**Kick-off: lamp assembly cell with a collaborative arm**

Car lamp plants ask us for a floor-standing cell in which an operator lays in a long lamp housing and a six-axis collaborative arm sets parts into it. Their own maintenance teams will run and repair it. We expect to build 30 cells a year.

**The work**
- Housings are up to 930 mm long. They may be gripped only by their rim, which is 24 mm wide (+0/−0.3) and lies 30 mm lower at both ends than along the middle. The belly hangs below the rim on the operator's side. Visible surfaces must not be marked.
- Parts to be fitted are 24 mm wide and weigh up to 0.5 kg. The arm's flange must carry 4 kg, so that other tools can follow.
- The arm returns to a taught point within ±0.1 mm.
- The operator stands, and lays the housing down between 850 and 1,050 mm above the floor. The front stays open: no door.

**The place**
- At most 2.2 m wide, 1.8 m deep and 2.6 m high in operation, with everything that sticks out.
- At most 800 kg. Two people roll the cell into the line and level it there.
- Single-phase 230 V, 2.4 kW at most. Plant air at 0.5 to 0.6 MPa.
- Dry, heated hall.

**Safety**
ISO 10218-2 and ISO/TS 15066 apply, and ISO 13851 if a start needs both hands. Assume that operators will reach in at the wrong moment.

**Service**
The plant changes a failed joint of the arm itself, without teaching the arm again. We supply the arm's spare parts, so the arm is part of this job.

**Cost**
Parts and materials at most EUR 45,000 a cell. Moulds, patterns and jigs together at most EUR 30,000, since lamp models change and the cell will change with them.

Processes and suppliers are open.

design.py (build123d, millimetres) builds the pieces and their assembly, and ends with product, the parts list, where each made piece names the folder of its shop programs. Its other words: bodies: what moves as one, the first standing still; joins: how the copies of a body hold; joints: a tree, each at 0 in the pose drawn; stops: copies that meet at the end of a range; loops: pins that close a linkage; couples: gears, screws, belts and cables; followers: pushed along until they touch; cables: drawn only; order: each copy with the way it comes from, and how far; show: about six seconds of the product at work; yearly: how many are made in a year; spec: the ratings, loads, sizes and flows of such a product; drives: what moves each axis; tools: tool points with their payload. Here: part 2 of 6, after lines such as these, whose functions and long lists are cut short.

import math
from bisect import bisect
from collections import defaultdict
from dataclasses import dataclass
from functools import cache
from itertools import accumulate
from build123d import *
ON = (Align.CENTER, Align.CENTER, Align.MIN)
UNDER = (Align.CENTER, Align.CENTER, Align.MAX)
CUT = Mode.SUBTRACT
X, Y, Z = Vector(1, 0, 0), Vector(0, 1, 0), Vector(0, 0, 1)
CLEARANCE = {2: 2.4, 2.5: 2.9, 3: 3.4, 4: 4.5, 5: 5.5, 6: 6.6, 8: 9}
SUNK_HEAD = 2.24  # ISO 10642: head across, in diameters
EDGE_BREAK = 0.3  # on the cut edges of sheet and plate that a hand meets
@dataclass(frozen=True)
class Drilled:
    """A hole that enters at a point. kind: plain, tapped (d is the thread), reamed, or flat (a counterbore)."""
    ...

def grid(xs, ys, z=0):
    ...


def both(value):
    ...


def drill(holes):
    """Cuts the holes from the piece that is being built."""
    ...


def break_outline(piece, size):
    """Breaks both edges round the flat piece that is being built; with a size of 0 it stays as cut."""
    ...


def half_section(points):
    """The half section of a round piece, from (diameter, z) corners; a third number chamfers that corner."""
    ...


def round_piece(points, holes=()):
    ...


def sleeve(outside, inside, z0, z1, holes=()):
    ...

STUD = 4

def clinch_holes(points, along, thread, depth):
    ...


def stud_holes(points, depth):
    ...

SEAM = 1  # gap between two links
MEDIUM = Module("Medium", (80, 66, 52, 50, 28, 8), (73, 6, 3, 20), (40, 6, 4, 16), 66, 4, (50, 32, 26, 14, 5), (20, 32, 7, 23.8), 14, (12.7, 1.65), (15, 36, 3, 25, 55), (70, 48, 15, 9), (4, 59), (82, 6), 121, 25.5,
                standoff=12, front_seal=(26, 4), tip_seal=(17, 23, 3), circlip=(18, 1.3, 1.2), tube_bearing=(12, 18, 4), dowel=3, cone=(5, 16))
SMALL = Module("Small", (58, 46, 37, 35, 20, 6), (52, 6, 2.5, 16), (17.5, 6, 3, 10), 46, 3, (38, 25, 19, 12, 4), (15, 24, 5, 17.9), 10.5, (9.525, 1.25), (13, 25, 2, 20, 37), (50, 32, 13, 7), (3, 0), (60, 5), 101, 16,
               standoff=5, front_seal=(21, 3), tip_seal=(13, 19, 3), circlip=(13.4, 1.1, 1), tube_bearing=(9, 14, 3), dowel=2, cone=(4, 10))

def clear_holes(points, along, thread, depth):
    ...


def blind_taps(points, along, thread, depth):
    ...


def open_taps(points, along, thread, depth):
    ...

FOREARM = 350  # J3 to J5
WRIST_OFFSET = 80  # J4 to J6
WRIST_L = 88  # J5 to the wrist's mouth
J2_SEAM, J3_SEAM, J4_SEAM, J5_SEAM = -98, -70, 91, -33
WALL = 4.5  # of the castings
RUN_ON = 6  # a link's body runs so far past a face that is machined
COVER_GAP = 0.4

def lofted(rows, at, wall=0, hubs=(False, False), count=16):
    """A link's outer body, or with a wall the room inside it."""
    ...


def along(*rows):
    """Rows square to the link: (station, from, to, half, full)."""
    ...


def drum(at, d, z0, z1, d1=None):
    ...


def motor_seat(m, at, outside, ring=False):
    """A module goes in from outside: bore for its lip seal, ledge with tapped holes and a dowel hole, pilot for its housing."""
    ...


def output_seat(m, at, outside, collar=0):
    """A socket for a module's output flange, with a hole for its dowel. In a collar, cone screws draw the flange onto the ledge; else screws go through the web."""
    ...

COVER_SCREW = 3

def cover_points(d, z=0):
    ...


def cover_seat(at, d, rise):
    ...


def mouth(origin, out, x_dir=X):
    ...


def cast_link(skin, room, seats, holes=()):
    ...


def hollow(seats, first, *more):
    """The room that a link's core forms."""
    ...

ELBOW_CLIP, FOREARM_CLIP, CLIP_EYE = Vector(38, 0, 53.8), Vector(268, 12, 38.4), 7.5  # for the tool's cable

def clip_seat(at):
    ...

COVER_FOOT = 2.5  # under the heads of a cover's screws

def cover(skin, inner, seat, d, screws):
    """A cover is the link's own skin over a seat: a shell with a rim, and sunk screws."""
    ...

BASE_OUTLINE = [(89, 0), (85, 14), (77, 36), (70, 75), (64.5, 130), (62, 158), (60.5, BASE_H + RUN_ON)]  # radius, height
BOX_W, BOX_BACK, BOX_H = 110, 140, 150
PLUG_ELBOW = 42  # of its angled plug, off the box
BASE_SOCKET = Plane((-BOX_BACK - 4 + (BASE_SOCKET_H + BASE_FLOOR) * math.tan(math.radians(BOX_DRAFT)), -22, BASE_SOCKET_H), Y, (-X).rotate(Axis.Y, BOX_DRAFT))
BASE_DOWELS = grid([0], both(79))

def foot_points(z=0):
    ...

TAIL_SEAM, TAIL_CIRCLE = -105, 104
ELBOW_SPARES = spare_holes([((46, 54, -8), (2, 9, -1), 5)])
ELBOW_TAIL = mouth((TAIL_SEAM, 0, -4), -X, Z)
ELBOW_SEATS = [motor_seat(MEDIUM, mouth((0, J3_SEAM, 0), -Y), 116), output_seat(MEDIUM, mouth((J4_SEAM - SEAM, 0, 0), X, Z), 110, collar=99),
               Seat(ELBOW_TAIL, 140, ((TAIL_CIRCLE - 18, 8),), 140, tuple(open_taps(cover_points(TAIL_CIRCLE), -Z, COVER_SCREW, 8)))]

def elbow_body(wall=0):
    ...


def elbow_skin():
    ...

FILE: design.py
def elbow_room():
    return hollow(ELBOW_SEATS, elbow_body(WALL).cut(drum(ELBOW_TAIL, 200, 0, 100)))


def make_elbow():
    return cast_link(elbow_skin(), elbow_room(), ELBOW_SEATS, clip_seat(ELBOW_CLIP) + ELBOW_SPARES)


def make_tail_cover():
    with BuildPart() as piece:
        add(elbow_body())
        add(drum(ELBOW_TAIL, 200, 0, 100), mode=Mode.INTERSECT)
        points = [ELBOW_TAIL.from_local_coords(p) for p in cover_points(TAIL_CIRCLE)]
        bosses = [drum(Plane(p, z_dir=-X), 11, -2, 80) for p in points]
        add(elbow_body(3).cut(*bosses, sleeve(200, TAIL_CIRCLE - 18, -2, 3).moved(ELBOW_TAIL.location)), mode=CUT)
        drill(clear_holes(points, -X, COVER_SCREW, 80))
        drill([Drilled(p - X * (COVER_FOOT + 1), -X, 6.2, 80, "flat") for p in points])
    return piece.part


# Forearm: round at J4's ring, drawn to one side toward J5. Rows: x, y from, y to, half height, fullness
FOREARM_ROWS = along((J4_SEAM - RUN_ON, -50, 50, 50, 2), (130, -49, 50, 49, 2), (185, -46, 51, 46, 2.1), (240, -40, 56, 42, 2.3), (295, -30, 63, 39, 2.8), (FOREARM, -28, 68, 39, 3.4))
FOREARM_COVER = 60
FOREARM_SEATS = [motor_seat(MEDIUM, mouth((J4_SEAM, 0, 0), -X, Z), 110, ring=True), motor_seat(SMALL, mouth((FOREARM, J5_SEAM, 0), -Y), 78), cover_seat(mouth((FOREARM, 57, 0), Y), FOREARM_COVER, 12)]
NOTCH_W, NOTCH_END, NOTCH_R = 11.5, 28.5, 5  # through the cover's seat and hidden by its rim: the way of J5's lead round the edge of its board


@cache
def forearm_body(wall=0):
    return lofted(FOREARM_ROWS, Plane.XY, wall, hubs=(False, True), count=26)


def forearm_skin():
    return forearm_body().fuse(drum(FOREARM_SEATS[1].at, 73, -45, RUN_ON, 69))


def forearm_room():
    return hollow(FOREARM_SEATS, forearm_body(4))


def cable_notch():
    return FOREARM_SEATS[2].at * opening(NOTCH_END, NOTCH_W, NOTCH_R, -NOTCH_END / 2)


def make_forearm():
    with BuildPart() as piece:
        add(cast_link(forearm_skin(), forearm_room(), FOREARM_SEATS, clip_seat(FOREARM_CLIP)))
        extrude(cable_notch(), -FOREARM_SEATS[2].bores[1][1] - 0.5, mode=CUT)
    return piece.part


def make_forearm_cover():
    return cover(forearm_body(), forearm_body(3), FOREARM_SEATS[2], FOREARM_COVER - 2 * COVER_GAP, cover_points(FOREARM_COVER))


# Wrist: a slim knee from J6's ring to J5's seam. Rows as for the shoulder
WRIST_SEAM = WRIST_OFFSET + J5_SEAM - SEAM
WRIST_ROWS = [(35, -WRIST_L - RUN_ON, -35, -WRIST_L - RUN_ON, 35, 2), (34.5, -62, -34.5, -58, 34.5, 2), (35, -46, -34, -24, 34, 2), (36, -39, -32, 8, 34, 2.1), (38, -36, -19, 29, 34, 2.1),
              (42, -34.5, 10, 34.5, 34, 2), (WRIST_SEAM + RUN_ON, -34, WRIST_SEAM + RUN_ON, 34, 34, 2)]
WRIST_SEATS = [motor_seat(SMALL, mouth(Z * -WRIST_L, -Z), 78, ring=True), output_seat(SMALL, mouth(Y * WRIST_SEAM, Y), 76, collar=66.5)]


@cache
def wrist_body(wall=0):
    return lofted(WRIST_ROWS, Plane.YZ, wall, count=16)


def wrist_room():
    return hollow(WRIST_SEATS, wrist_body(4))


def make_wrist():
    return cast_link(wrist_body(), wrist_room(), WRIST_SEATS)


# ---------------------------------------------------------------- frame
# The cell's front face is y = 0 and its middle x = 0.

WIDTH, DEPTH = 1880, 1380
P = 45  # the profiles' grid
SLOT, SLOT_LIP, SLOT_ROOM, SLOT_FLOOR = 10.2, 4.5, 20, 13.5
CORE, KEY_HOLE, CORE_THREAD = 6.8, 8, 17
CASTOR_H, CASTOR_PLATE = 77.3, 12.7
CABINET, HOOD = 575, 1470  # lower and upper posts
DECK_T, MAT_T = 19.05, 2
HEADER_H, REAR_DOOR_H = 306, 946
Z_FRAME = CASTOR_H + CASTOR_PLATE
Z_TOP = Z_FRAME + CABINET
Z_DECK = Z_TOP + DECK_T
Z_ROOF = Z_DECK + HOOD
HEADER_AT, REAR_RAIL_AT = HOOD - HEADER_H - 1.5 * P, REAR_DOOR_H + 1.5 * P  # over the deck
CROSS_MEMBERS = (-470, 25, 470)
LONG_SILL_SCREWS, SIDE_SILL_SCREWS = (-700, -240, 240, 700), both(400)
EDGE, EDGE_IN = WIDTH / 2, WIDTH / 2 - P / 2


def cores(cells):
    return both(P / 2) if cells == 2 else (0,)


def profile_outline(cells):
    """Corners of the 45 x 45 or 45 x 90 section, with a slot in each face."""
    points = []
    for side in range(4):
        out, reach, run = Vector(0, -1).rotate(Axis.Z, 90 * side), (P, P * cells)[side % 2] / 2, (P * cells, P)[side % 2] / 2
        on = Vector(-out.Y, out.X)
        half = [(SLOT / 2, 0), (SLOT / 2, SLOT_LIP), (SLOT_ROOM / 2, SLOT_LIP), (SLOT_ROOM / 2, SLOT_FLOOR - 3.5), (SLOT_ROOM / 2 - 3.5, SLOT_FLOOR)]
        slot = [(-s, deep) for s, deep in half] + half[::-1]
        marks = [(middle + s, deep) for middle in cores(1 if side % 2 else cells) for s, deep in slot]
        marks = [(1.5 - run, 0), *marks, (run - 1.5, 0)]
        points += [tuple(out * (reach - deep) + on * s)[:2] for s, deep in marks]
    return points


def profile_voids(cells):
    corners = [(p.X, p.Y, 7.5, 7.5) for p in grid(both(P * cells / 2 - 6.25), both(P / 2 - 6.25))]
    return corners + ([(0, 0, 20, P - 5)] if cells == 2 else [])


def key_holes(way, cells, stations, offsets=(0,), d=KEY_HOLE):
    """Holes through a profile, for the key that tightens a connecting screw or for a screw itself."""
    through, side = (P * cells, Y) if way is X else (P, X)
    return [Drilled(Z * z + side * offset - way * through / 2, way, d, through) for z in stations for offset in offsets]


def core_taps(cells, length):
    return [Drilled(Vector(x, 0, z), way, 8, CORE_THREAD, "tapped") for x in cores(cells) for z, way in ((0, Z), (length, -Z))]


def profiles():
    """Cells, length and holes of each post and rail."""
    front, side, long, short = WIDTH - 4 * P, DEPTH - 2 * P, WIDTH - 2 * P, DEPTH - 4 * P
    ends = lambda length: (P / 2, length - P / 2)
    about = lambda length, offsets: [length / 2 + offset for offset in offsets]
    post = lambda rail: key_holes(X, 2, (*ends(HOOD), HOOD / 2)) + key_holes(Y, 2, (*ends(HOOD), rail), both(P / 2))
    table = {
        "Cabinet post": (2, CABINET, key_holes(X, 2, (*ends(CABINET), 1.5 * P, CABINET - 1.5 * P)) + key_holes(Y, 2, ends(CABINET), (P / 2,))),
        "Cabinet foot rail": (2, front, key_holes(X, 2, about(front, cores(2)))),
        "Cabinet top rail": (2, front, key_holes(X, 2, about(front, cores(2))) + key_holes(Y, 2, about(front, CROSS_MEMBERS), cores(2))),
        "Cabinet mullion": (2, CABINET - 4 * P, []),
        "Cross member": (2, side, []),
        "Cabinet side rail": (1, side, key_holes(X, 1, (side / 2,))),
        "Cabinet side mullion": (1, CABINET - 2 * P, []),
        "Long sill rail": (1, long, key_holes(X, 1, about(long, cores(2))) + key_holes(X, 1, about(long, LONG_SILL_SCREWS), d=CLEARANCE[6])),
        "Long rail": (1, long, key_holes(X, 1, (long / 2,)) + key_holes(Y, 1, (long / 2,))),
        "Side sill rail": (1, short, key_holes(X, 1, about(short, SIDE_SILL_SCREWS), d=CLEARANCE[6])),
        "Side rail": (1, short, []),
        "Header mullion": (1, HEADER_H, []),
        "Rear mullion": (2, REAR_DOOR_H, []),
    }
    table = {name: (cells, length, holes + core_taps(cells, length)) for name, (cells, length, holes) in table.items()}
    return table | {"Front post": (2, HOOD, post(HEADER_AT)), "Rear post": (2, HOOD, post(REAR_RAIL_AT)), "Fixture bar": (1, BAR_L, key_holes(X, 1, about(BAR_L, BAR_SCREWS), d=CLEARANCE[6]))}


BAR_L, BAR_SCREWS = 220, both(70)
PROFILES = profiles()


def make_profile(name):
    cells, length, holes = PROFILES[name]
    with BuildPart() as piece:
        with BuildSketch():
            Polygon(*profile_outline(cells), align=None)
            with Locations(*grid(cores(cells), [0])):
                Circle(CORE / 2, mode=CUT)
            for x, y, w, h in profile_voids(cells):
                with Locations((x, y)):
                    Rectangle(w, h, mode=CUT)
        extrude(amount=length)
        drill(holes)
    return piece.part


def make_slot_strip(length):
    """Clips into a slot: x across it, y out of it."""
    half = [(5.7, 0.6), (5.7, 0), (5.05, 0), (5.05, -SLOT_LIP - 0.05), (5.5, -SLOT_LIP - 0.05), (4.8, -SLOT_LIP - 2), (4.3, -SLOT_LIP - 2), (4.3, -0.3)]
    with BuildPart() as piece:
        with BuildSketch():
            Polygon(*half[::-1], *[(-x, y) for x, y in half], align=None)
        extrude(amount=length)
    return piece.part


CONNECTOR = (42, 19, 2.5)  # the plate under a connecting screw's head


def make_connector_plate():
    """Lies behind the lips of a slot along x. Its two tabs reach into the rail's own slots and keep it from turning; z = 0 is the rail's end."""
    length, wide, thick = CONNECTOR
    with BuildPart() as piece:
        with Locations(Z * -SLOT_LIP):
            Box(length, wide, thick, align=UNDER)
        with Locations(*grid(both(length / 2 - 1), [0], -SLOT_LIP)):
            Box(2, SLOT - 0.2, SLOT_LIP + 2.5, align=ON)
        drill([Drilled(Z * -SLOT_LIP, -Z, 8.4, thick)])
    return piece.part


def hammer_nut_holes(thread):
    return open_taps([Z * (2.5 - SLOT_LIP)], -Z, thread, 7.5)


def make_hammer_nut(thread):
    """Drops into a slot and turns across it; z = 0 is the profile's face."""
    with BuildPart() as piece:
        with BuildSketch(Plane.XY.offset(-SLOT_LIP)):
            Circle(SLOT_ROOM / 2 - 0.5)
            Rectangle(SLOT_ROOM, SLOT - 0.4, mode=Mode.INTERSECT)
        extrude(amount=-5)
        with Locations(Z * -SLOT_LIP):
            Cylinder(SLOT / 2 - 0.25, 2.5, align=ON)
        drill(hammer_nut_holes(thread))
    return piece.part


def plate(w, h, thick, holes=(), corner=3, edge=0):
    with BuildPart() as piece:
        with BuildSketch():
            RectangleRounded(w, h, corner)
        extrude(amount=thick)
        break_outline(piece, edge)
        drill(holes)
    return piece.part


def sunk_holes(points, along, thread, depth):
    return [Drilled(p, along, CLEARANCE[thread], depth, sunk=SUNK_HEAD * thread) for p in points]


def castor_plate_holes():
    return sunk_holes(grid(cores(2), [0]), Z, 8, CASTOR_PLATE) + open_taps([Vector()], Z, 12, CASTOR_PLATE)


def make_castor_plate():
    return plate(2 * P - 2, P - 2, CASTOR_PLATE, castor_plate_holes())


def make_castor_body():
    """Levelling castor, size 60: z = 0 is the floor, the wheel trails toward -x."""
    with BuildPart() as piece:
        revolve(half_section([(52, 12), (72, 12, 3), (72, 32), (62, 62), (66, 66), (66, CASTOR_H), (12, CASTOR_H), (12, CASTOR_H + 12, 1), (0, CASTOR_H + 12), (0, 58), (52, 58)]), Axis.Z)
        with BuildSketch(Plane.XZ):
            Polygon((-22, 66), (-55, 48), (-62, 26), (-50, 16), (-27, 16), (-27, 50), align=None)
        extrude(amount=19, both=True)
        with Locations((-52, 0, 28)):
            Cylinder(26, 27, rotation=(90, 0, 0), mode=CUT)
            Cylinder(4, 38, rotation=(90, 0, 0))
        with Locations((30, 0, 45)):
            Box(40, 46, 20, mode=CUT)
    return piece.part


def make_castor_wheel():
    with BuildPart() as piece:
        with Locations((-52, 0, 28)):
            Cylinder(25, 26, rotation=(90, 0, 0))
            Cylinder(4, 26, rotation=(90, 0, 0), mode=CUT)
    return piece.part


def make_castor_pad():
    return round_piece([(0, 0), (50, 0, 2), (50, 34), (0, 34)])


def make_castor_thumbwheel():
    return round_piece([(0, 34), (12, 34), (12, 39), (48, 39, 1), (48, 51, 1), (12, 51), (12, 58), (0, 58)])


# ---------------------------------------------------------------- deck

ARM_AT = Vector(0, 1083, Z_DECK)
FIXTURE_AT = Vector(0, 327, 0)
SHUTTLE_STROKE = 350  # takes the fixture from the operator into the arm's reach
GUIDES, GUIDE_Y, GUIDE_L = both(420), 500, 760  # the shuttle's two rails
GUIDE_W, GUIDE_H, GUIDE_SCREWS = 20, 17.5, grid([0], range(-360, 361, 60))  # profile rail, size 20
GUIDE_PINS = grid([GUIDES[0] - GUIDE_W / 2 - 3], [GUIDE_Y + y for y in (-330, -30, 330)])  # the left rail is pushed against them; the right one is tightened as the carriages run along it
DRIVE_W, DRIVE_ENDS, DRIVE_SCREWS = 60, (-206, SHUTTLE_STROKE + 38), grid(both(15), range(50, 351, 100))  # ball screw module, size 60
CHAIN_X, CHAIN_FOOT, CHAIN_END = -520, 1000, 575
CABLE_WAYS, WAY_D = [Vector(BASE_SOCKET.origin.Y, ARM_AT.Y - BASE_SOCKET.origin.X + PLUG_ELBOW), Vector(CHAIN_X, CHAIN_FOOT - 60), *grid(both(860), [125]), Vector(-75, 140)], 40
DECK_POSTS = grid((*both(EDGE_IN), *both(EDGE_IN - P)), (P / 2, DEPTH - P / 2))
DECK_RAILS = grid(both(400), (P / 2, DEPTH - P / 2)) + grid(CROSS_MEMBERS, (400, 980))
SILL_POINTS = grid(LONG_SILL_SCREWS, (P / 2, DEPTH - P / 2)) + grid(both(EDGE_IN), [DEPTH / 2 + y for y in SIDE_SILL_SCREWS])
PIN_FITS = (-0.02, 0.03)  # of a pair of pins, the round one is pressed in; the diamond one is turned into line and bonded
BASE_PLACE = Pos(ARM_AT) * Rot(0, 0, -90)


def moved(where, points):
    return [(where * Pos(p)).position for p in points]


def level(points, z):
    return [Vector(p.X, p.Y, z) for p in points]


def deck_holes():
    taps = lambda points, thread: open_taps(level(points, DECK_T), -Z, thread, DECK_T)
    dowels = [Drilled(p, -Z, 6 + fit, DECK_T, "reamed") for p, fit in zip(level(moved(BASE_PLACE, BASE_DOWELS), DECK_T), PIN_FITS)]
    dowels += [Drilled(p, -Z, 6 + PIN_FITS[0], DECK_T, "reamed") for p in level(GUIDE_PINS, DECK_T)]
    shuttle = [Vector(x, GUIDE_Y) + p for x in GUIDES for p in GUIDE_SCREWS] + [FIXTURE_AT + p for p in DRIVE_SCREWS] + [Vector(CHAIN_X, CHAIN_FOOT + 12)]
    bolts = taps(moved(BASE_PLACE, foot_points()), 8) + taps(SILL_POINTS, 6) + blind_taps(level(shuttle, DECK_T), -Z, 5, 10)
    return sunk_holes(level(DECK_POSTS + DECK_RAILS, DECK_T), -Z, 8, DECK_T) + bolts + dowels


def make_deck(edge=EDGE_BREAK):
    with BuildPart() as piece:
        with BuildSketch():
            with Locations((0, DEPTH / 2)):
                RectangleRounded(WIDTH, DEPTH, 3)
            with Locations(*CABLE_WAYS):
                Circle(WAY_D / 2, mode=CUT)
        extrude(amount=DECK_T)
        break_outline(piece, edge)
        drill(deck_holes())
    return piece.part


def make_mat():
    with BuildPart() as piece:
        with BuildSketch():
            with Locations((0, DEPTH / 2)):
                RectangleRounded(WIDTH - 2 * P - 2, DEPTH - 2 * P - 2, 3)
            with Locations(*CABLE_WAYS):
                Circle(WAY_D / 2 + 3.5, mode=CUT)
            with Locations(*grid(GUIDES, [GUIDE_Y])):
                RectangleRounded(GUIDE_W + 14, GUIDE_L + 4, 2, mode=CUT)
            with Locations(FIXTURE_AT + Y * sum(DRIVE_ENDS) / 2):
                RectangleRounded(DRIVE_W + 4, DRIVE_ENDS[1] - DRIVE_ENDS[0] + 4, 2, mode=CUT)
            with Locations((CHAIN_X, CHAIN_FOOT + 12)):
                Circle(11, mode=CUT)
            with Locations((ARM_AT.X, ARM_AT.Y)):
                Circle(BASE_OUTLINE[0][0] + 2, mode=CUT)
                RectangleRounded(BOX_W + 8, BOX_BACK + 6, 14, align=(Align.CENTER, Align.MIN), mode=CUT)
        extrude(amount=MAT_T)
    return piece.part


EDGE_STRIP_L = 850


def make_edge_strip():
    return plate(EDGE_STRIP_L, DECK_T - 1, 2, corner=1)


# ---------------------------------------------------------------- sheet metal

THIN, THICK = 1.52, 1.9  # 16 and 14 gauge
FLANGE = 35  # depth of the panels
SET_BACK = 2  # of their faces, behind the profiles'
TO_SLOT = P / 2 - SET_BACK
PANEL_GAP = 0.5  # over a panel, and beside a window panel; shims of 0.1 to 1, chosen to suit, fill it at each screw
SHIM = (35, 30, 9)  # long, wide, slot


def fold(start, end, t, high, angle=90, outline=None, rim=0, inside=False):
    """Folds a flange up from the edge of a sheet that lies left of start to end; the inside radius is t. high: its straight part.
    rim: the break on its outer cut edges, and with inside on its inner ones too."""
    start, end = Vector(start), Vector(end)
    run = (end - start).length
    edge = Plane(start, end - start, Z)
    bend = Solid.revolve(Face(Wire.make_polygon([(0, 0, 0), (run, 0, 0), (run, 0, t), (0, 0, t)])), angle, Axis((0, 0, 2 * t), -X))
    flat = Face(Wire.make_polygon([(s, -h, 0) for s, h in outline or [(0, 0), (run, 0), (run, high), (0, high)]]))
    flange = Solid.extrude(flat, Z * t)
    if rim:
        outer, _, inner = flange.edges().group_by(Axis.Z)
        flange = flange.chamfer(rim, None, [e for e in (outer + inner if inside else outer) if e.center().Y < -rim])
    add([edge * bend, edge * flange.rotate(Axis((0, 0, 2 * t), -X), angle)])


def tray(w, h, deep, t, openings=None, holes=(), sides=(0, 1, 2, 3), rim=0):
    """A sheet with flanges folded up: its outer face is z = 0. sides: 0 is at -y, 1 at +x, and so on."""
    inset = [2 * t * (side in sides) for side in range(4)]
    corners = [(inset[3] - w / 2, inset[0] - h / 2), (w / 2 - inset[1], inset[0] - h / 2), (w / 2 - inset[1], h / 2 - inset[2]), (inset[3] - w / 2, h / 2 - inset[2])]
    with BuildPart() as piece:
        with BuildSketch():
            Polygon(*corners, align=None)
            if openings:
                add(openings, mode=CUT)
        extrude(amount=t)
        for side in sides:
            fold(corners[side], corners[(side + 1) % 4], t, deep - 2 * t, rim=rim)
        drill(holes)
    return piece.part


def opening(w, h, corner, x=0, y=0):
    with BuildSketch() as sketch:
        with Locations((x, y)):
            RectangleRounded(w, h, corner)
    return sketch.sketch


BAY = EDGE - 3 * P  # the cabinet's two front bays
LEAF_H, LEAF_W = CABINET - 4 * P, BAY / 2
SIDE_W, SIDE_H = (DEPTH - 3 * P) / 2, CABINET - 2 * P
WINDOW_W, WINDOW_H, WINDOW_R, PANE_T = 690, 425, 25, 4
AIR_RECESS, SWITCH_RECESS = (280, 285, 90, 22), (150, 160, 50, 3)  # wide, high, deep, over a point 3 below the leaf's middle
FAN_AT, FAN_W, FAN_PITCH = Vector(-225, -137), 150, 132
PANELS = {  # opening between the profiles, thickness
    "Air panel": (LEAF_W, LEAF_H, THIN),
    "Fixed leaf": (LEAF_W, LEAF_H, THIN),
    "Cabinet back panel": (BAY, LEAF_H, THIN),
    "Cabinet side panel": (SIDE_W, SIDE_H, THIN),
    "Fan panel": (SIDE_W, SIDE_H, THICK),
    "Window panel": (DEPTH - 4 * P, (HOOD - 3 * P) / 2, THICK),
    "Header panel": (EDGE - 1.5 * P, HEADER_H, THIN),
    "Rear header panel": (WIDTH - 2 * P, HOOD - REAR_DOOR_H - 3 * P, THICK),
}
HEADER_X = (EDGE - P / 2) / 2
HEADER_WAY = Vector(-330, 0)  # for the screen box's cables


def panel_screws(name):
    """Where the screws bear inside a panel's flanges, and the way each points: top and bottom, and on a window panel the sides too."""
    w, h, t = PANELS[name]
    shares = (0.4,) if name == "Air panel" else (0.16, 0.42) if w > 1500 else (0.29,)
    sides = [(Vector(side * (w / 2 - PANEL_GAP - t), 0, TO_SLOT), X * side) for side in (-1, 1)] if name == "Window panel" else []
    return [(Vector(x, side * ((h - PANEL_GAP) / 2 - t), TO_SLOT), Y * side) for side in (-1, 1) for share in shares for x in both(round(share * w))] + sides


def pane_points(z):
    return [p for p in grid((*both(WINDOW_W / 2 + 10), 0), (*both(WINDOW_H / 2 + 14), 0), z) if p.X or p.Y]


def fan_points(z):
    return [FAN_AT + p for p in grid(both(FAN_PITCH / 2), both(FAN_PITCH / 2), z)]


def make_panel(name):
    w, h, t = PANELS[name]
    cut = {"Air panel": opening(*AIR_RECESS[:2], 2, 0, AIR_RECESS[3] - 3), "Window panel": opening(WINDOW_W, WINDOW_H, WINDOW_R), "Fan panel": opening(120, 120, 8, FAN_AT.X, FAN_AT.Y)}
    holes = {"Window panel": stud_holes(pane_points(0), t), "Fan panel": clinch_holes(fan_points(0), Z, 4, t)}.get(name, [])
    side_gap = PANEL_GAP if name == "Window panel" else 1
    return tray(w - 2 * side_gap, h - PANEL_GAP, FLANGE, t, cut.get(name), [Drilled(p, way, CLEARANCE[5], t + 1) for p, way in panel_screws(name)] + holes)


def openings_of(sheet):
    """The rims of a sheet's openings on its outer face, the largest last; round holes aren't among them."""
    return [wire for wire in sheet.faces().sort_by(Axis.Z)[0].inner_wires().sort_by(SortBy.LENGTH) if len(wire.edges()) > 1]


def with_broken_rim(panel):
    """The outer edge of a panel's large opening is broken; the pane or the recess box lies behind its inner one."""
    with BuildPart() as piece:
        add(panel)
        chamfer(openings_of(piece)[-1].edges(), EDGE_BREAK)
    return piece.part


def make_open_panel(name):
    return with_broken_rim(make_panel(name))


def make_shim():
    """It lies across a profile's slot and bears on both lips. It is pushed in from inside, round the started screw, by the tail that stands out behind the panel's flange."""
    length, wide, slot = SHIM
    with BuildPart() as piece:
        with BuildSketch():
            add(opening(length, wide, 2, (P - length) / 2))
            SlotCenterPoint((-length / 2, 0), (0, 0), slot, mode=CUT)
        extrude(amount=PANEL_GAP)
    return piece.part


def make_screen_panel():
    with BuildPart() as piece:
        add(make_panel("Header panel"))
        drill([Drilled(HEADER_WAY + Y * PANEL_GAP / 2, Z, 30, THIN)])
    return piece.part


def pane_section():
    return opening(WINDOW_W + 44, WINDOW_H + 52, 20)


def pane_holes():
    """Wide, so that the pane can grow with warmth."""
    return [Drilled(p, -Z, STUD + 1.5, PANE_T) for p in pane_points(PANE_T)]


def make_pane():
    with BuildPart() as piece:
        extrude(pane_section(), PANE_T)
        drill(pane_holes())
    return piece.part


HINGE_GAP, HINGE_LEAF, HINGE_OUT, DOOR_GAP = 4, 1.8, 5, 2
DOORS = {  # opening, hinge's length
    "Cabinet door": (LEAF_W, LEAF_H, 340),
    "Isolator door": (LEAF_W, LEAF_H, 340),
    "Rear door": ((EDGE - 2 * P) / 2, REAR_DOOR_H, 860),
}
DOORS["Bolted door"] = DOORS["Rear door"]  # the inner leaf of each pair at the rear
REAR_DOORS = ("Bolted door", "Rear door")
BOLT_IN, BOLT_D, BOLT_STROKE, BOLT_KNOB = 22, 8, 10, -30  # from the leaf's free edge; the knob, from its flange
BOLT_CASE, BOLT_SCREWS = (20, 60, 26), grid([0], (-14, -54))
HANDLE_IN, HANDLE_W, HANDLE_H = 36, 18, 76
CATCH_IN = 60
MAGNET_AT, MAGNET_STUDS, MAGNET_FOOT = FLANGE - 8, grid(both(14), [0]), 4  # the coded magnet on a rear door's bottom flange
CAM_AT, CAM_T, CAM_REACH, SPINDLE_D, SPINDLE_SQUARE = FLANGE + 0.2, 3, HANDLE_IN + 11, 10, 6  # of a door's key lock
STIFFENERS = both(218)


def door_size(name):
    return DOORS[name][0] - HINGE_GAP - 1.5, DOORS[name][1] - 2 * DOOR_GAP


def hinge_screws(length):
    return both(length / 2 - 50)


def make_door(name):
    """Hinged at -x, with its handle at +x."""
    w, h = door_size(name)
    cut = opening(HANDLE_W, HANDLE_H, 4, w / 2 - HANDLE_IN)
    if name == "Isolator door":
        cut += opening(*SWITCH_RECESS[:2], 2)
    studs = [Drilled(Vector(w / 2 - CATCH_IN + p.X, side * h / 2, MAGNET_AT), Y * -side, STUD, THIN + 0.5) for side in (-1, 1) for p in MAGNET_STUDS] if name in REAR_DOORS else []
    bolts = []
    for seat in bolt_seats() if name == "Bolted door" else ():
        bolts += [Drilled(seat.from_local_coords(Z * (TO_SLOT - THIN)), seat.y_dir, BOLT_D + 1, THIN + 0.5)] + clear_holes([seat.from_local_coords(p) for p in BOLT_SCREWS], -Z, 4, THIN)
    return tray(w, h, FLANGE, THIN, cut, [Drilled(Vector(-w / 2, y, TO_SLOT), X, 12, THIN + 1) for y in hinge_screws(DOORS[name][2])] + studs + bolts)


def make_isolator_door():
    return with_broken_rim(make_door("Isolator door"))


def bolt_seats():
    """Inside a leaf, at its bottom and top flange; y points to the rail."""
    w, h = door_size("Bolted door")
    return [Plane((w / 2 - BOLT_IN, side * (h / 2 - THIN), THIN), X * side, Z) for side in (-1, 1)]


def bolt_case_holes():
    return blind_taps(BOLT_SCREWS, Z, 4, 8)


def make_bolt_case():
    wide, length, high = BOLT_CASE
    with BuildPart() as piece:
        extrude(opening(wide, length, 2, 0, -4 - length / 2), high)
        with BuildSketch(Plane.XY.offset(TO_SLOT - THIN)):
            SlotCenterPoint((0, BOLT_KNOB - BOLT_STROKE / 2), (0, BOLT_KNOB), 5.08)
        extrude(amount=high, mode=CUT)
        drill([Drilled(Z * (TO_SLOT - THIN), -Y, BOLT_D + 0.08, length + 5)] + bolt_case_holes())
    return piece.part


def make_bolt_pin():
    """Shot, it stands in the rail's slot; drawn, it is flush with the leaf's flange."""
    with BuildPart() as piece:
        with Locations(Plane((0, THIN + BOLT_STROKE, TO_SLOT - THIN), z_dir=-Y)):
            Cylinder(BOLT_D / 2, BOLT_CASE[1], align=ON)
        chamfer(piece.edges().filter_by(GeomType.CIRCLE), 1)
        with Locations((0, BOLT_KNOB, TO_SLOT - THIN)):
            Cylinder(2.5, 12, align=ON)
            with Locations(Z * 9):
                Cylinder(5, 6, align=ON)
    return piece.part


def make_stiffener():
    return tray(door_size("Rear door")[0] - 10, 30, 16, THIN, sides=(0, 2))


def hinge_knuckles(length, first):
    return [Y * (length * (k - 2) / 5) for k in range(first, 5, 2)]


def make_hinge_fixed(length):
    """On the jamb. The pin is the y axis; a tab on each knuckle stops the door when it stands square."""
    with BuildPart() as piece:
        with Locations((-HINGE_GAP / 2, 0, 3.2)):
            Box(HINGE_LEAF, length, FLANGE, align=(Align.MIN, Align.CENTER, Align.MIN))
        Cylinder(1.5, length, rotation=(90, 0, 0))
        with Locations(*hinge_knuckles(length, 0)):
            Cylinder(3, length / 5, rotation=(90, 0, 0))
            with Locations((-HINGE_GAP / 2, 0, 0)):
                Box(HINGE_LEAF, length / 5, 4, align=(Align.MIN, Align.CENTER, Align.MIN))
            with Locations((0, 0, -HINGE_GAP / 2)):
                Box(4.5, length / 5, 1.2, align=(Align.MIN, Align.CENTER, Align.MAX))
        drill(sunk_holes(grid([HINGE_LEAF - HINGE_GAP / 2], hinge_screws(length), HINGE_OUT + TO_SLOT), -X, 5, 4))
    return piece.part


def make_hinge_moving(length):
    with BuildPart() as piece:
        with Locations((HINGE_GAP / 2, 0, 3.2)):
            Box(HINGE_LEAF, length, FLANGE, align=(Align.MAX, Align.CENTER, Align.MIN))
        with Locations(*hinge_knuckles(length, 1)):
            Cylinder(3, length / 5 - 0.2, rotation=(90, 0, 0))
            with Locations((HINGE_GAP / 2, 0, 0)):
                Box(HINGE_LEAF, length / 5 - 0.2, 4, align=(Align.MAX, Align.CENTER, Align.MIN))
        Cylinder(1.54, length, rotation=(90, 0, 0), mode=CUT)
        drill([Drilled(p, X, 12, 3) for p in grid([0], hinge_screws(length), HINGE_OUT + TO_SLOT)])
    return piece.part


def make_door_catch():
    """Its tongue lies on the rail under the door; the magnet meets the door's flange. z = 0 is the rail, +y inward."""
    with BuildPart() as piece:
        with Locations((0, -10, 0)):
            Box(40, FLANGE - TO_SLOT + 12, 1.5, align=(Align.CENTER, Align.MIN, Align.MIN))
        with Locations((0, FLANGE - TO_SLOT, 0)):
            Box(40, 8, 16, align=(Align.CENTER, Align.MIN, Align.MIN))
        drill(sunk_holes([Z * 1.5], -Z, 5, 4))
    return piece.part


def make_door_handle():
    """Flush pull that snaps into a door."""
    with BuildPart() as piece:
        with BuildSketch():
            SlotOverall(HANDLE_H + 10, HANDLE_W + 5, rotation=90)
        extrude(amount=-2)
        extrude(opening(HANDLE_W - 0.2, HANDLE_H - 0.2, 4), 14)
        with Locations(Z * (THIN + 0.05)):
            Box(HANDLE_W + 0.8, 20, 1.5, align=ON)
        extrude(Pos(0, 0, -2) * opening(HANDLE_W - 2.4, HANDLE_H - 8, 4), 14.5, mode=CUT)
    return piece.part


def make_door_magnet():
    """It faces the door's switch across 1.5 of air."""
    with BuildPart() as piece:
        extrude(opening(40, 13, 2), MAGNET_FOOT)
        Box(16, 13, 12, align=ON)
        drill(clear_holes(MAGNET_STUDS, Z, STUD, MAGNET_FOOT))
    return piece.part


def quarter_track(reach, wide, high):
    """Cuts the room in which a lug turns from +x to +y, above the current location."""
    Cylinder(reach, high, arc_size=90, align=(Align.MIN, Align.MIN, Align.MIN), mode=CUT)
    Box(reach, wide, high, align=(Align.MIN, Align.CENTER, Align.MIN), mode=CUT)
    Box(wide, reach, high, align=(Align.CENTER, Align.MIN, Align.MIN), mode=CUT)


def make_door_lock():
    """A flush pull with a key cylinder's barrel."""
    with BuildPart() as piece:
        add(make_door_handle())
        Cylinder(HANDLE_W / 2 - 0.5, CAM_AT - 1, align=ON)
        Cylinder(SPINDLE_D / 2 + 0.04, CAM_AT, align=ON, mode=CUT)
        with Locations(Z * 19.95):
            quarter_track(7.3, 3, 4.1)
    return piece.part


def lock_spindle_holes():
    return open_taps([Z * (CAM_AT + CAM_T)], -Z, 4, 10)


def make_lock_spindle():
    with BuildPart() as piece:
        Cylinder(SPINDLE_D / 2, CAM_AT, align=ON)
        Box(SPINDLE_SQUARE, SPINDLE_SQUARE, CAM_AT + CAM_T, align=ON)
        Box(1.5, 6, 12, align=ON, mode=CUT)
        with Locations(Z * 20):
            Box(7, 3, 4, align=(Align.MIN, Align.CENTER, Align.MIN))
        drill(lock_spindle_holes())
    return piece.part


def make_lock_cam():
    """Locked, it lies behind the flange of the fixed or bolted leaf beside the door."""
    with BuildPart() as piece:
        with BuildSketch(Plane.XY.offset(CAM_AT)):
            add(opening(CAM_REACH + 8, 16, 4, CAM_REACH / 2 - 4))
            Rectangle(SPINDLE_SQUARE + 0.1, SPINDLE_SQUARE + 0.1, mode=CUT)
        extrude(amount=CAM_T)
    return piece.part


AIR_UNIT_SCREWS, SWITCH_SCREWS = grid(both(30), [85]), [Vector(-24, -24), Vector(24, 24)]
DOOR_EARTH = Vector(52, -55)
AIR_WAYS = grid(both(95), [50]) + grid([95], [78])  # two hoses, and the leads of the dump valve


def make_air_recess():
    w, h, deep, _ = AIR_RECESS
    return tray(w + 4 * THICK + 2, h + 4 * THICK + 2, deep, THICK, holes=clinch_holes(AIR_UNIT_SCREWS, Z, 4, THICK) + [Drilled(p, Z, 14, THICK) for p in AIR_WAYS])


def make_switch_recess():
    w, h, deep, _ = SWITCH_RECESS
    return tray(w + 4 * THICK + 2, h + 4 * THICK + 2, deep, THICK, opening(38, 38, 3), clinch_holes(SWITCH_SCREWS, Z, 4, THICK) + stud_holes([DOOR_EARTH], THICK))


ROOF_SCREWS = grid((-780, -300, 300), (P / 2, DEPTH - P / 2)) + grid([780], [DEPTH - P / 2]) + grid(both(EDGE_IN), (400, 980))
TOWER_X, TOWER_SCREWS = 868, both(15)
FLOOR_SCREWS = grid((-700, -250, 250, 700), (P / 2, DEPTH - P / 2)) + grid(both(EDGE_IN), (400, 980))
INLETS = {"mains": Vector(700, 390), "air": Vector(-780, 390), "light": Vector(760, 1200)}  # bushes in the floor
ROOF_WAYS = [*grid(both(TOWER_X), [75]), Vector(60, 1060)]


def make_roof(edge=EDGE_BREAK):
    with BuildPart() as piece:
        with BuildSketch():
            with Locations((0, DEPTH / 2)):
                RectangleRounded(WIDTH - 16, DEPTH - 16, 5)
        extrude(amount=THIN)
        break_outline(piece, edge)
        drill(clear_holes(ROOF_SCREWS + grid([TOWER_X + x for x in TOWER_SCREWS], [P / 2]), Z, 5, THIN) + [Drilled(p, Z, 14, THIN) for p in ROOF_WAYS])
    return piece.part


BACKPLATE_X, BACKPLATE_Y, BACKPLATE_W = 380, 420, 860
BACKPLATE_H = Z_TOP - 2 * P - Z_FRAME
DIN_RAILS, DIN_L, DUCTS = (130, -90), 760, (20,)  # heights over the backplate's middle
DIN_SCREWS, DUCT_SCREWS = range(-360, 361, 180), both(360)
EARTH_AT, FLOOR_EARTH, FRAME_EARTH = Vector(-400, -35), Vector(790, 400), Vector(CROSS_MEMBERS[2], 330, Z_TOP - 2 * P)
EARTH_PLATE = (20, 4.3, 1.5)  # a toothed washer that bridges the slot under the frame's earth lug, and bites through the anodising


def backplate_feet():
    return grid([BACKPLATE_X + x for x in both(300)], [BACKPLATE_Y + TO_SLOT])


def make_floor(edge=EDGE_BREAK):
    with BuildPart() as piece:
        with BuildSketch():
            with Locations((0, DEPTH / 2)):
                RectangleRounded(WIDTH - 16, DEPTH - 16, 5)
            with Locations(*grid((*both(EDGE - P), 0), (0, DEPTH))):
                RectangleRounded(2 * P + 4, 2 * P + 4, 3, mode=CUT)
            with Locations(*grid([-600 + 16 * k for k in range(10)], [DEPTH / 2])):
                SlotOverall(160, 6, rotation=90, mode=CUT)
        extrude(amount=THICK)
        break_outline(piece, edge)
        if edge:
            chamfer([e for vent in openings_of(piece) for e in vent.edges()], edge)
        drill(clear_holes(FLOOR_SCREWS, Z, 5, THICK) + clinch_holes(backplate_feet(), Z, 4, THICK) + stud_holes([FLOOR_EARTH], THICK) + [Drilled(p, Z, 20.5, THICK) for p in INLETS.values()])
    return piece.part


def backplate_nuts(z=0):
    return grid(DIN_SCREWS, DIN_RAILS, z) + grid(DUCT_SCREWS, DUCTS, z)

def make_backplate():
    """Seen from behind: x runs against the cell's."""
    hangers = [Drilled(Vector(BACKPLATE_X - x, BACKPLATE_H / 2, TO_SLOT), -Y, CLEARANCE[5], THICK + 1) for x in CROSS_MEMBERS[1:]]
    feet = [Drilled(Vector(BACKPLATE_X - p.X, -BACKPLATE_H / 2, TO_SLOT), Y, CLEARANCE[4], THICK + 1) for p in backplate_feet()]
    return tray(BACKPLATE_W, BACKPLATE_H, FLANGE, THICK, holes=clinch_holes(backplate_nuts(), Z, 4, THICK) + stud_holes([EARTH_AT], THICK) + hangers + feet, sides=(0, 2))


GUARD_W, GUARD_H, GUARD_LIP, GUARD_SCREWS = 85, 817, 16, (-288, 0, 288)
SILL_H, SILL_WALL, SILL_R, SILL_L, SILL_SCREWS = 34.925, 2, 3, WIDTH - 2 * P - 2, (-800, -470, 0, 470, 800)  # square tube
Z_GUARD = Z_DECK + P + SILL_H + GUARD_H / 2


def make_curtain_guard(edge=EDGE_BREAK):
    """Its lip is at +x."""
    root = GUARD_W / 2 - 2 * THICK
    with BuildPart() as piece:
        with BuildSketch():
            with Locations((-THICK, 0)):
                Rectangle(GUARD_W - 2 * THICK, GUARD_H)
            with Locations(*grid([P / 2 - GUARD_W / 2 + 5], GUARD_SCREWS)):
                SlotOverall(19, 9, mode=CUT)
        extrude(amount=THICK)
        if edge:
            chamfer([e for face in piece.faces().filter_by(Plane.XY) for e in face.outer_wire().edges().sort_by(Axis.X)[:-1]], edge)
        fold((root, -GUARD_H / 2), (root, GUARD_H / 2), THICK, GUARD_LIP - 2 * THICK, rim=edge, inside=True)
    return piece.part


def sill_holes():
    """For the screws, and above each one for its head and key."""
    row = lambda y: [Vector(P / 2 - SILL_H / 2, y, SILL_L / 2 + x) for x in SILL_SCREWS]
    return clear_holes(row(-SILL_H / 2), Y, 5, SILL_WALL) + [Drilled(p, -Y, 9.5, SILL_WALL) for p in row(SILL_H / 2)]


def make_sill():
    with BuildPart() as piece:
        with BuildSketch():
            RectangleRounded(SILL_H, SILL_H, SILL_R)
            RectangleRounded(SILL_H - 2 * SILL_WALL, SILL_H - 2 * SILL_WALL, SILL_R - SILL_WALL, mode=CUT)
        extrude(amount=SILL_L)
        drill(sill_holes())
    return piece.part


# Screen box: a shallow box on the header, and a hood whose face leans over the operator
SCREEN_X, SCREEN_W, SCREEN_H, SCREEN_DEEP = 790, 286, 245, 92
HOOD_BACK, HOOD_FOOT, HOOD_LEAN = 78, 118, 23
Z_SCREEN = Z_DECK + HEADER_AT - P / 2 + SCREEN_H / 2
FACE_W, FACE_L = SCREEN_W + 2 * THIN + 0.1, (SCREEN_H + 2 * THIN + 0.4) / math.cos(math.radians(HOOD_LEAN))
PANEL_AT, PANEL_W, PANEL_H = Vector(6, 16), 196, 146
BUTTONS = grid([6 + 42 * k for k in range(-2, 3)], [-99])  # 22.3 holes for 22 mm buttons
SERVICE_SOCKET = Vector(-120, 33)
KEY_SWITCH = Vector(SCREEN_W / 2, 0, 26)  # on the box's right side; it selects teaching
SCREEN_SCREWS = [Vector(-100, P / 2 - SCREEN_H / 2), Vector(60, P / 2 - SCREEN_H / 2), Vector(EDGE_IN - SCREEN_X, 85)]
HOOD_SCREWS = both(85)
SCREEN_PLANE = Plane((SCREEN_X, 0, Z_SCREEN), X, -Y)
FACE_PLANE = Plane((SCREEN_X, -HOOD_FOOT - FACE_L / 2 * math.sin(math.radians(HOOD_LEAN)), Z_SCREEN), -X, Y.rotate(Axis.X, HOOD_LEAN))
SCREEN_WAY = Vector(HEADER_X - HEADER_WAY.X - SCREEN_X, Z_ROOF - P - HEADER_H / 2 - Z_SCREEN)


def hood_points(x):
    return grid([x], HOOD_SCREWS, SCREEN_DEEP - 7)


def screen_box_holes():
    return [hole for side in (-1, 1) for hole in clinch_holes(hood_points(side * SCREEN_W / 2), X * -side, 3, THIN + 0.5)]


def make_screen_box(edge=EDGE_BREAK):
    return tray(SCREEN_W, SCREEN_H, SCREEN_DEEP, THIN, holes=clear_holes(SCREEN_SCREWS, Z, 5, THIN) + screen_box_holes() + [Drilled(SCREEN_WAY, Z, 30, THIN), Drilled(KEY_SWITCH, -X, 22.3, THIN + 0.5)], rim=edge)


def behind(p):
    """A place on the hood's face, as seen from inside."""
    return Vector(-p.X, p.Y)


def make_screen_hood(edge=EDGE_BREAK):
    lean, t = math.radians(HOOD_LEAN), THIN
    top, foot = 2 * t * math.tan(math.pi / 4 + lean / 2), 2 * t * math.tan(math.pi / 4 - lean / 2)
    low = HOOD_FOOT - HOOD_BACK
    high = low + FACE_L * math.sin(lean)
    w, y0, y1 = FACE_W / 2 - 2 * t, foot - FACE_L / 2, FACE_L / 2 - top
    run = y1 - y0
    cheek = [(0, 0), (run, 0), (run + top - high * math.sin(lean), high * math.cos(lean) - 2 * t), (-foot - low * math.sin(lean), low * math.cos(lean) - 2 * t)]
    with BuildPart() as piece:
        with BuildSketch():
            Polygon((-w, y0), (w, y0), (w, y1), (-w, y1), align=None)
            with Locations(behind(PANEL_AT)):
                RectangleRounded(PANEL_W - 12, PANEL_H - 12, 1, mode=CUT)
            with Locations(*[behind(p) for p in BUTTONS + [SERVICE_SOCKET]]):
                Circle(11.15, mode=CUT)
        extrude(amount=t)
        fold((-w, y0), (w, y0), t, low - foot, 90 - HOOD_LEAN, rim=edge)
        fold((w, y1), (-w, y1), t, high - top, 90 + HOOD_LEAN, rim=edge)
        fold((w, y0), (w, y1), t, 0, outline=cheek, rim=edge)
        fold((-w, y1), (-w, y0), t, 0, outline=[(run - s, h) for s, h in cheek], rim=edge)
        for hole in screen_box_holes():
            drill([Drilled(FACE_PLANE.to_local_coords(SCREEN_PLANE.from_local_coords(hole.at)), hole.along, CLEARANCE[3], t + 1)])
    return piece.part


STATION, STATION_H, STATION_LID = 68, 56, 22  # button boxes
STATIONS = {-812: "Green", 752: "Green", 822: "Red"}
BRACKET_H, BRACKET_DEEP, Z_STATION = 62, 74, 612


def station_points(z=0):
    return [Vector(-20, -20, z), Vector(20, 20, z)]


def make_station_bracket():
    """Its upright is z = 0, its shelf at -y."""
    slot = Z_TOP - P / 2 - (Z_STATION - THICK + BRACKET_H / 2)
    shelf = [Drilled(Vector(p.X, -BRACKET_H / 2, 4 + STATION / 2 + 2 - p.Y), Y, CLEARANCE[4], THICK + 1) for p in station_points()]
    return tray(STATION, BRACKET_H, BRACKET_DEEP, THICK, holes=clear_holes(grid(both(18), [slot]), Z, 5, THICK) + shelf, sides=(0,))


# ---------------------------------------------------------------- fixture and tool

FIXTURE_W, FIXTURE_D, FIXTURE_T = 1440, 470, 12.7
SUB_PLATE_REAR = 50  # by which the sub-plate is deeper
SUB_H, SPACER_H, SPACER_D, SPACER_WALL = 72, 36, 31.75, 6.35
Z_SUB = Z_DECK + SUB_H
Z_PLATE = Z_SUB + FIXTURE_T + SPACER_H
Z_WORK = Z_PLATE + FIXTURE_T
SPACERS = grid((-690, 0, 690), both(200))
PINS = grid(both(300), [170])
CARRIAGES = grid(GUIDES, both(150))
CARRIAGE_H, CARRIAGE_SCREWS = 30, grid(both(16), both(18))  # size 20
SLIDER_H, SLIDER_L, SLIDER_SCREWS = 33, 54, grid(both(15), both(15))  # of the ball screw module
SLIDER_GAP, DRIVE_PIN = 1, 13  # the slider only pushes the sub-plate, by a diamond pin that stands so deep in its riser
BUMPER, BUMPER_FOOT = (640, 20, 24), (18, 2)  # a safety edge under each half of the sub-plate's front: long, deep, high
FINGER_GAP = 30  # that the edges leave to each side of the ball screw module, as the sub-plate does over it
BUMPERS, BUMPER_ROW = both(DRIVE_W / 2 + FINGER_GAP + BUMPER[0] / 2), 11 - FIXTURE_D / 2
BUMPER_SCREWS, BUMPER_LEAD, BUMPER_LINK = grid(both(220), [BUMPER_ROW]), Vector(CHAIN_X - 17, BUMPER_ROW), grid(both(90), [BUMPER_ROW])
FRONT_EDGE, FRONT_EDGE_BACK = (FIXTURE_W, 20, 62), -1 - FIXTURE_D / 2  # a third safety edge, before the fronts of both plates: long, deep, high; and where its back lies
FRONT_EDGE_SCREWS = grid(range(-660, 661, 330), [BUMPER_ROW])
SHUTTLE_IN, SHUTTLE_OUT = 400, 100  # mm/s: with both start buttons held, and on the whole way back
STANDS = grid((-230, 10, 250), [-137]) + grid((-207, 33), [-42])
END_BLOCKS = grid(both(478), [-122])
CLAMP_LIFT = 32  # of the clamp over the right nest
CLAMPS = [(Vector(-532, -112), 0), (Vector(532, -112), 180), (Vector(250, -65, CLAMP_LIFT), -90)]
BARS, HANDLES, HANDLE_L = both(590), both(645), 200
BAR_Y, HANDLE_Y = -47, -30
WEDGE_AT, SENSOR_AT, MANIFOLD_AT = Vector(-85, -200), Vector(-55, -135), Vector(170, 85)
STAND_W, STAND_T, STAND_H, STAND_FOOT = 50, 30, 100, (90, 14)
NEST_W, NEST_H, NEST_LAP, NEST_FRONT = 56, 44, 24, 12
NEST_NOTCH = (2, 26, 14)  # from, to, deep
BLOCK, BLOCK_LEDGE, WEDGE_T = (54, 95, 112), (16, 12), 30
CLAMP_BODY, CLAMP_H, CLAMP_ROD, CLAMP_STROKE = 36, 100, 141, 20
CLAMP_SWING, SWING_LIFT, PISTON_AT, PISTON_H = 90, 22, 70, 5
CAM_PIN, CAM_PIN_REACH, CAM_PIN_AT = 3, 8, 24  # in the rod's tail
CLAMP_ARM, CLAMP_REACH, CLAMP_PORTS = (93, 18, 12), 73, (55, 85)
ROD_FLATS, ARM_GROOVE = 10, 3  # they keep the arm from turning on the rod
SPINDLE_DROP = 9  # of its tip under the arm, as set for a rim that fills ledge and notch


def turned_by(points, at, angle=0):
    return [at + p.rotate(Axis.Z, angle) for p in points]


STAND_SCREWS = grid(both(37), [0])
BLOCK_SCREWS = grid([0], both(30))
CONNECTOR_AT, CONNECTOR_L = Vector(17, 52, -BLOCK[1] / 2), 14  # for the lamp's test lead, on an end block
CONTACT_AT, CONTACT_D, CONTACT_L = Vector(17, BLOCK[2] - BLOCK_LEDGE[1], 30 - BLOCK[1] / 2), 8, 20  # four spring pins in the ledge, which meet the lamp's terminals
CLAMP_SCREWS = [Vector(-12, -12), Vector(12, 12)]
SMALL_SCREWS = grid(both(11), [0])
MANIFOLD_SCREWS, VALVES = grid(both(110), [0]), range(-75, 76, 25)


def fixture_taps():
    """Tapped from above, by what they hold."""
    return {"stand": [p for at in STANDS for p in turned_by(STAND_SCREWS, at)], "bar": grid(BARS, [BAR_Y + y for y in BAR_SCREWS]), "manifold": turned_by(MANIFOLD_SCREWS, MANIFOLD_AT)}


def fixture_bolts():
    """Screwed from below."""
    blocks = [p for at in END_BLOCKS for p in turned_by(BLOCK_SCREWS, at)] + grid(HANDLES, [HANDLE_Y + y for y in both(HANDLE_L / 2)])
    return blocks + turned_by(SMALL_SCREWS, WEDGE_AT) + turned_by(SMALL_SCREWS, SENSOR_AT)


def clamp_bolts(clamps):
    return level([p for at, angle in clamps for p in turned_by(CLAMP_SCREWS, at, angle)], 0)


def fixture_plate_holes():
    t = FIXTURE_T
    taps = open_taps(level([p for points in fixture_taps().values() for p in points], t), -Z, 6, t)
    return taps + clear_holes(fixture_bolts() + clamp_bolts(CLAMPS), Z, 6, t) + sunk_holes(level(SPACERS, t), -Z, 8, t) + [Drilled(p, -Z, 12.03, t, "reamed") for p in level(PINS, t)]


def make_fixture_plate(edge=EDGE_BREAK):
    return plate(FIXTURE_W, FIXTURE_D, FIXTURE_T, fixture_plate_holes(), corner=5, edge=edge)


def carriage_bolts():
    return [at + p for at in CARRIAGES for p in CARRIAGE_SCREWS]


def bumper_screws():
    return [p + X * x for x in BUMPERS for p in BUMPER_SCREWS]


def sub_plate_holes():
    t, chain = FIXTURE_T, Vector(CHAIN_X, CHAIN_END + 12) - FIXTURE_AT
    pins = [Drilled(p, -Z, 12 + fit, t, "reamed") for p, fit in zip(level([*PINS, Vector()], t), (*PIN_FITS, PIN_FITS[1]))]
    free = [Drilled(p, Z, 11, t) for p in SLIDER_SCREWS] + [Drilled(p, Z, 8, t) for p in (BUMPER_LEAD, *BUMPER_LINK)]
    return open_taps(level(SPACERS, t), -Z, 8, t) + open_taps(level([chain, *bumper_screws(), *FRONT_EDGE_SCREWS], t), -Z, 5, t) + clear_holes(carriage_bolts(), Z, 5, t) + pins + free


def make_safety_edge():
    """A hollow rubber profile on a flat carrier; z = 0 is the sub-plate's underside."""
    (length, deep, high), (foot, thick), front = BUMPER, BUMPER_FOOT, -FIXTURE_D / 2
    with BuildPart() as piece:
        with BuildSketch(Plane.YZ):
            with Locations((front + 2 - deep / 2, -high / 2)):
                RectangleRounded(deep, high, 6)
                RectangleRounded(deep - 5, high - 5, 3.5, mode=CUT)
            with Locations((front - 6, 0)):
                Rectangle(foot + 6, thick, align=(Align.MIN, Align.MAX))
        extrude(amount=length / 2, both=True)
        drill(clear_holes(BUMPER_SCREWS, -Z, 5, thick))
    return piece.part


def make_front_edge():
    """A taller profile on an angle. Its foot lies on the sub-plate and lets the other edges' leads through; z = 0 is the sub-plate's underside."""
    (length, deep, high), (foot, thick), back = FRONT_EDGE, BUMPER_FOOT, FRONT_EDGE_BACK
    top = FIXTURE_T + thick
    with BuildPart() as piece:
        with BuildSketch(Plane.YZ):
            with Locations((back - deep / 2, (high + 1) / 2)):
                RectangleRounded(deep, high, 6)
                RectangleRounded(deep - 5, high - 5, 3.5, mode=CUT)
            with Locations((back - 1, FIXTURE_T)):
                Rectangle(foot + 2, thick, align=(Align.MIN, Align.MIN))
        extrude(amount=length / 2, both=True)
        drill(clear_holes(level(FRONT_EDGE_SCREWS, top), -Z, 5, thick) + [Drilled(p, -Z, 8, thick) for p in level([BUMPER_LEAD, *BUMPER_LINK], top)])
    return piece.part


def make_sub_plate(edge=EDGE_BREAK):
    with BuildPart() as piece:
        extrude(opening(FIXTURE_W, FIXTURE_D + SUB_PLATE_REAR, 5, 0, SUB_PLATE_REAR / 2), FIXTURE_T)
        break_outline(piece, edge)
        drill(sub_plate_holes())
    return piece.part


def make_spacer(high):
    return sleeve(SPACER_D, SPACER_D - 2 * SPACER_WALL, 0, high)


def section_of(points, inside=0, window=None):
    """A milled outline, with the cutter's radius in its inside corners."""
    with BuildSketch() as sketch:
        Polygon(*points, align=None)
        turn = lambda a, b, c: (Vector(b) - Vector(a)).cross(Vector(c) - Vector(b)).Z
        hollows = [b for a, b, c in zip(points[-1:] + points, points, points[1:] + points[:1]) if turn(a, b, c) < 0]
        if inside:
            fillet([v for v in sketch.vertices() if any(math.dist((v.X, v.Y), p) < 0.01 for p in hollows)], inside)
        if window:
            add(window, mode=CUT)
    return sketch.sketch


def milled(section, thick, holes):
    """The section lies in x and y; the piece is symmetric about z = 0."""
    with BuildPart() as piece:
        extrude(section, thick / 2, both=True)
        drill(holes)
    return piece.part


RISERS = {  # width, length, height, screws, thread
    "Carriage riser": (44, 50, SUB_H - CARRIAGE_H, CARRIAGE_SCREWS, 5),
    "Slider riser": (44, 50, SUB_H - SLIDER_H - SLIDER_GAP, SLIDER_SCREWS, 5),
    "Clamp riser": (CLAMP_BODY + 2, CLAMP_BODY + 2, CLAMP_LIFT, CLAMP_SCREWS, 6),
}


def riser_section(name):
    return opening(*RISERS[name][:2], 3)


def riser_holes(name):
    _, _, high, points, thread = RISERS[name]
    pin = [Drilled(Z * high / 2, -Z, 12 + PIN_FITS[1], DRIVE_PIN + 1, "reamed", through=False)] if name == "Slider riser" else []
    return clear_holes(level(points, high / 2), -Z, thread, high) + pin


def make_riser(name):
    return milled(riser_section(name), RISERS[name][2], riser_holes(name))


def guide_section(play=0):
    half = [(GUIDE_W / 2 - waist + play, z) for waist, z in ((0, 0), (0, 5), (2, 7.5), (2, 10.5), (0, 13), (0, GUIDE_H + play))]
    return Plane.XZ * section_of(half + [(-x, z) for x, z in half[::-1]])


def make_guide_rail():
    with BuildPart() as piece:
        extrude(guide_section(), GUIDE_L / 2, both=True)
        drill(sunk_seats(GUIDE_SCREWS, GUIDE_H, 9, head=9.5))
    return piece.part


def carriage_holes():
    return open_taps(level(CARRIAGE_SCREWS, CARRIAGE_H), -Z, 5, 6)


def make_carriage():
    with BuildPart() as piece:
        with Locations(Z * CARRIAGE_H):
            Box(44, 50.5, CARRIAGE_H - 4.6, align=UNDER)
        with Locations(Z * (CARRIAGE_H - 1)):
            Box(43, 77.5, CARRIAGE_H - 5.6, align=UNDER)
        extrude(guide_section(0.05), 40, both=True, mode=CUT)
        drill(carriage_holes())
    return piece.part


SCREW_H, CHANNEL, CHANNEL_FLOOR, MOTOR_L = 21, 46, 9, 120  # of the ball screw module


def make_shuttle_drive():
    """A steel channel with the screw in it. y = 0 is the slider's middle, with the shuttle out."""
    start = DRIVE_ENDS[0] + MOTOR_L
    with BuildPart() as piece:
        with Locations(Y * start):
            Box(DRIVE_W, DRIVE_ENDS[1] - start, 30, align=(Align.CENTER, Align.MIN, Align.MIN))
            Box(DRIVE_W, 40, 42, align=(Align.CENTER, Align.MIN, Align.MIN))
        with Locations((0, SHUTTLE_STROKE / 2, CHANNEL_FLOOR)):
            Box(CHANNEL, SHUTTLE_STROKE + SLIDER_L, 30, align=ON, mode=CUT)
        with Locations((0, SHUTTLE_STROKE / 2, SCREW_H)):
            Cylinder(6, SHUTTLE_STROKE + SLIDER_L, rotation=(90, 0, 0))
        drill(sunk_seats(DRIVE_SCREWS, CHANNEL_FLOOR, 3.8, head=9.5))
    return piece.part


def slider_holes():
    return open_taps(level(SLIDER_SCREWS, SLIDER_H), -Z, 5, 8)


def make_shuttle_slider():
    with BuildPart() as piece:
        with Locations(Z * SLIDER_H):
            Box(CHANNEL - 0.1, SLIDER_L, SLIDER_H - CHANNEL_FLOOR - 0.05, align=UNDER)
        with Locations(Z * SCREW_H):
            Cylinder(6.05, SLIDER_L, rotation=(90, 0, 0), mode=CUT)
        drill(slider_holes())
    return piece.part


def make_shuttle_motor():
    with BuildPart() as piece:
        extrude(Plane.XZ.offset(-DRIVE_ENDS[0]) * opening(40, 40, 4, 0, SCREW_H), -MOTOR_L)
    return piece.part


def stand_section():
    w, (foot, low) = STAND_W / 2, STAND_FOOT
    return section_of([(-foot / 2, 0), (foot / 2, 0), (foot / 2, low), (w, low), (w, STAND_H), (-w, STAND_H), (-w, low), (-foot / 2, low)], 5, opening(22, 44, 5, 0, 46))


def nest_screws(z):
    return grid(both(13), [STAND_H - NEST_LAP / 2 - 2], z)


def stand_holes():
    return clear_holes(STAND_SCREWS, Y, 6, STAND_FOOT[1]) + blind_taps(nest_screws(STAND_T / 2), -Z, 5, 12)
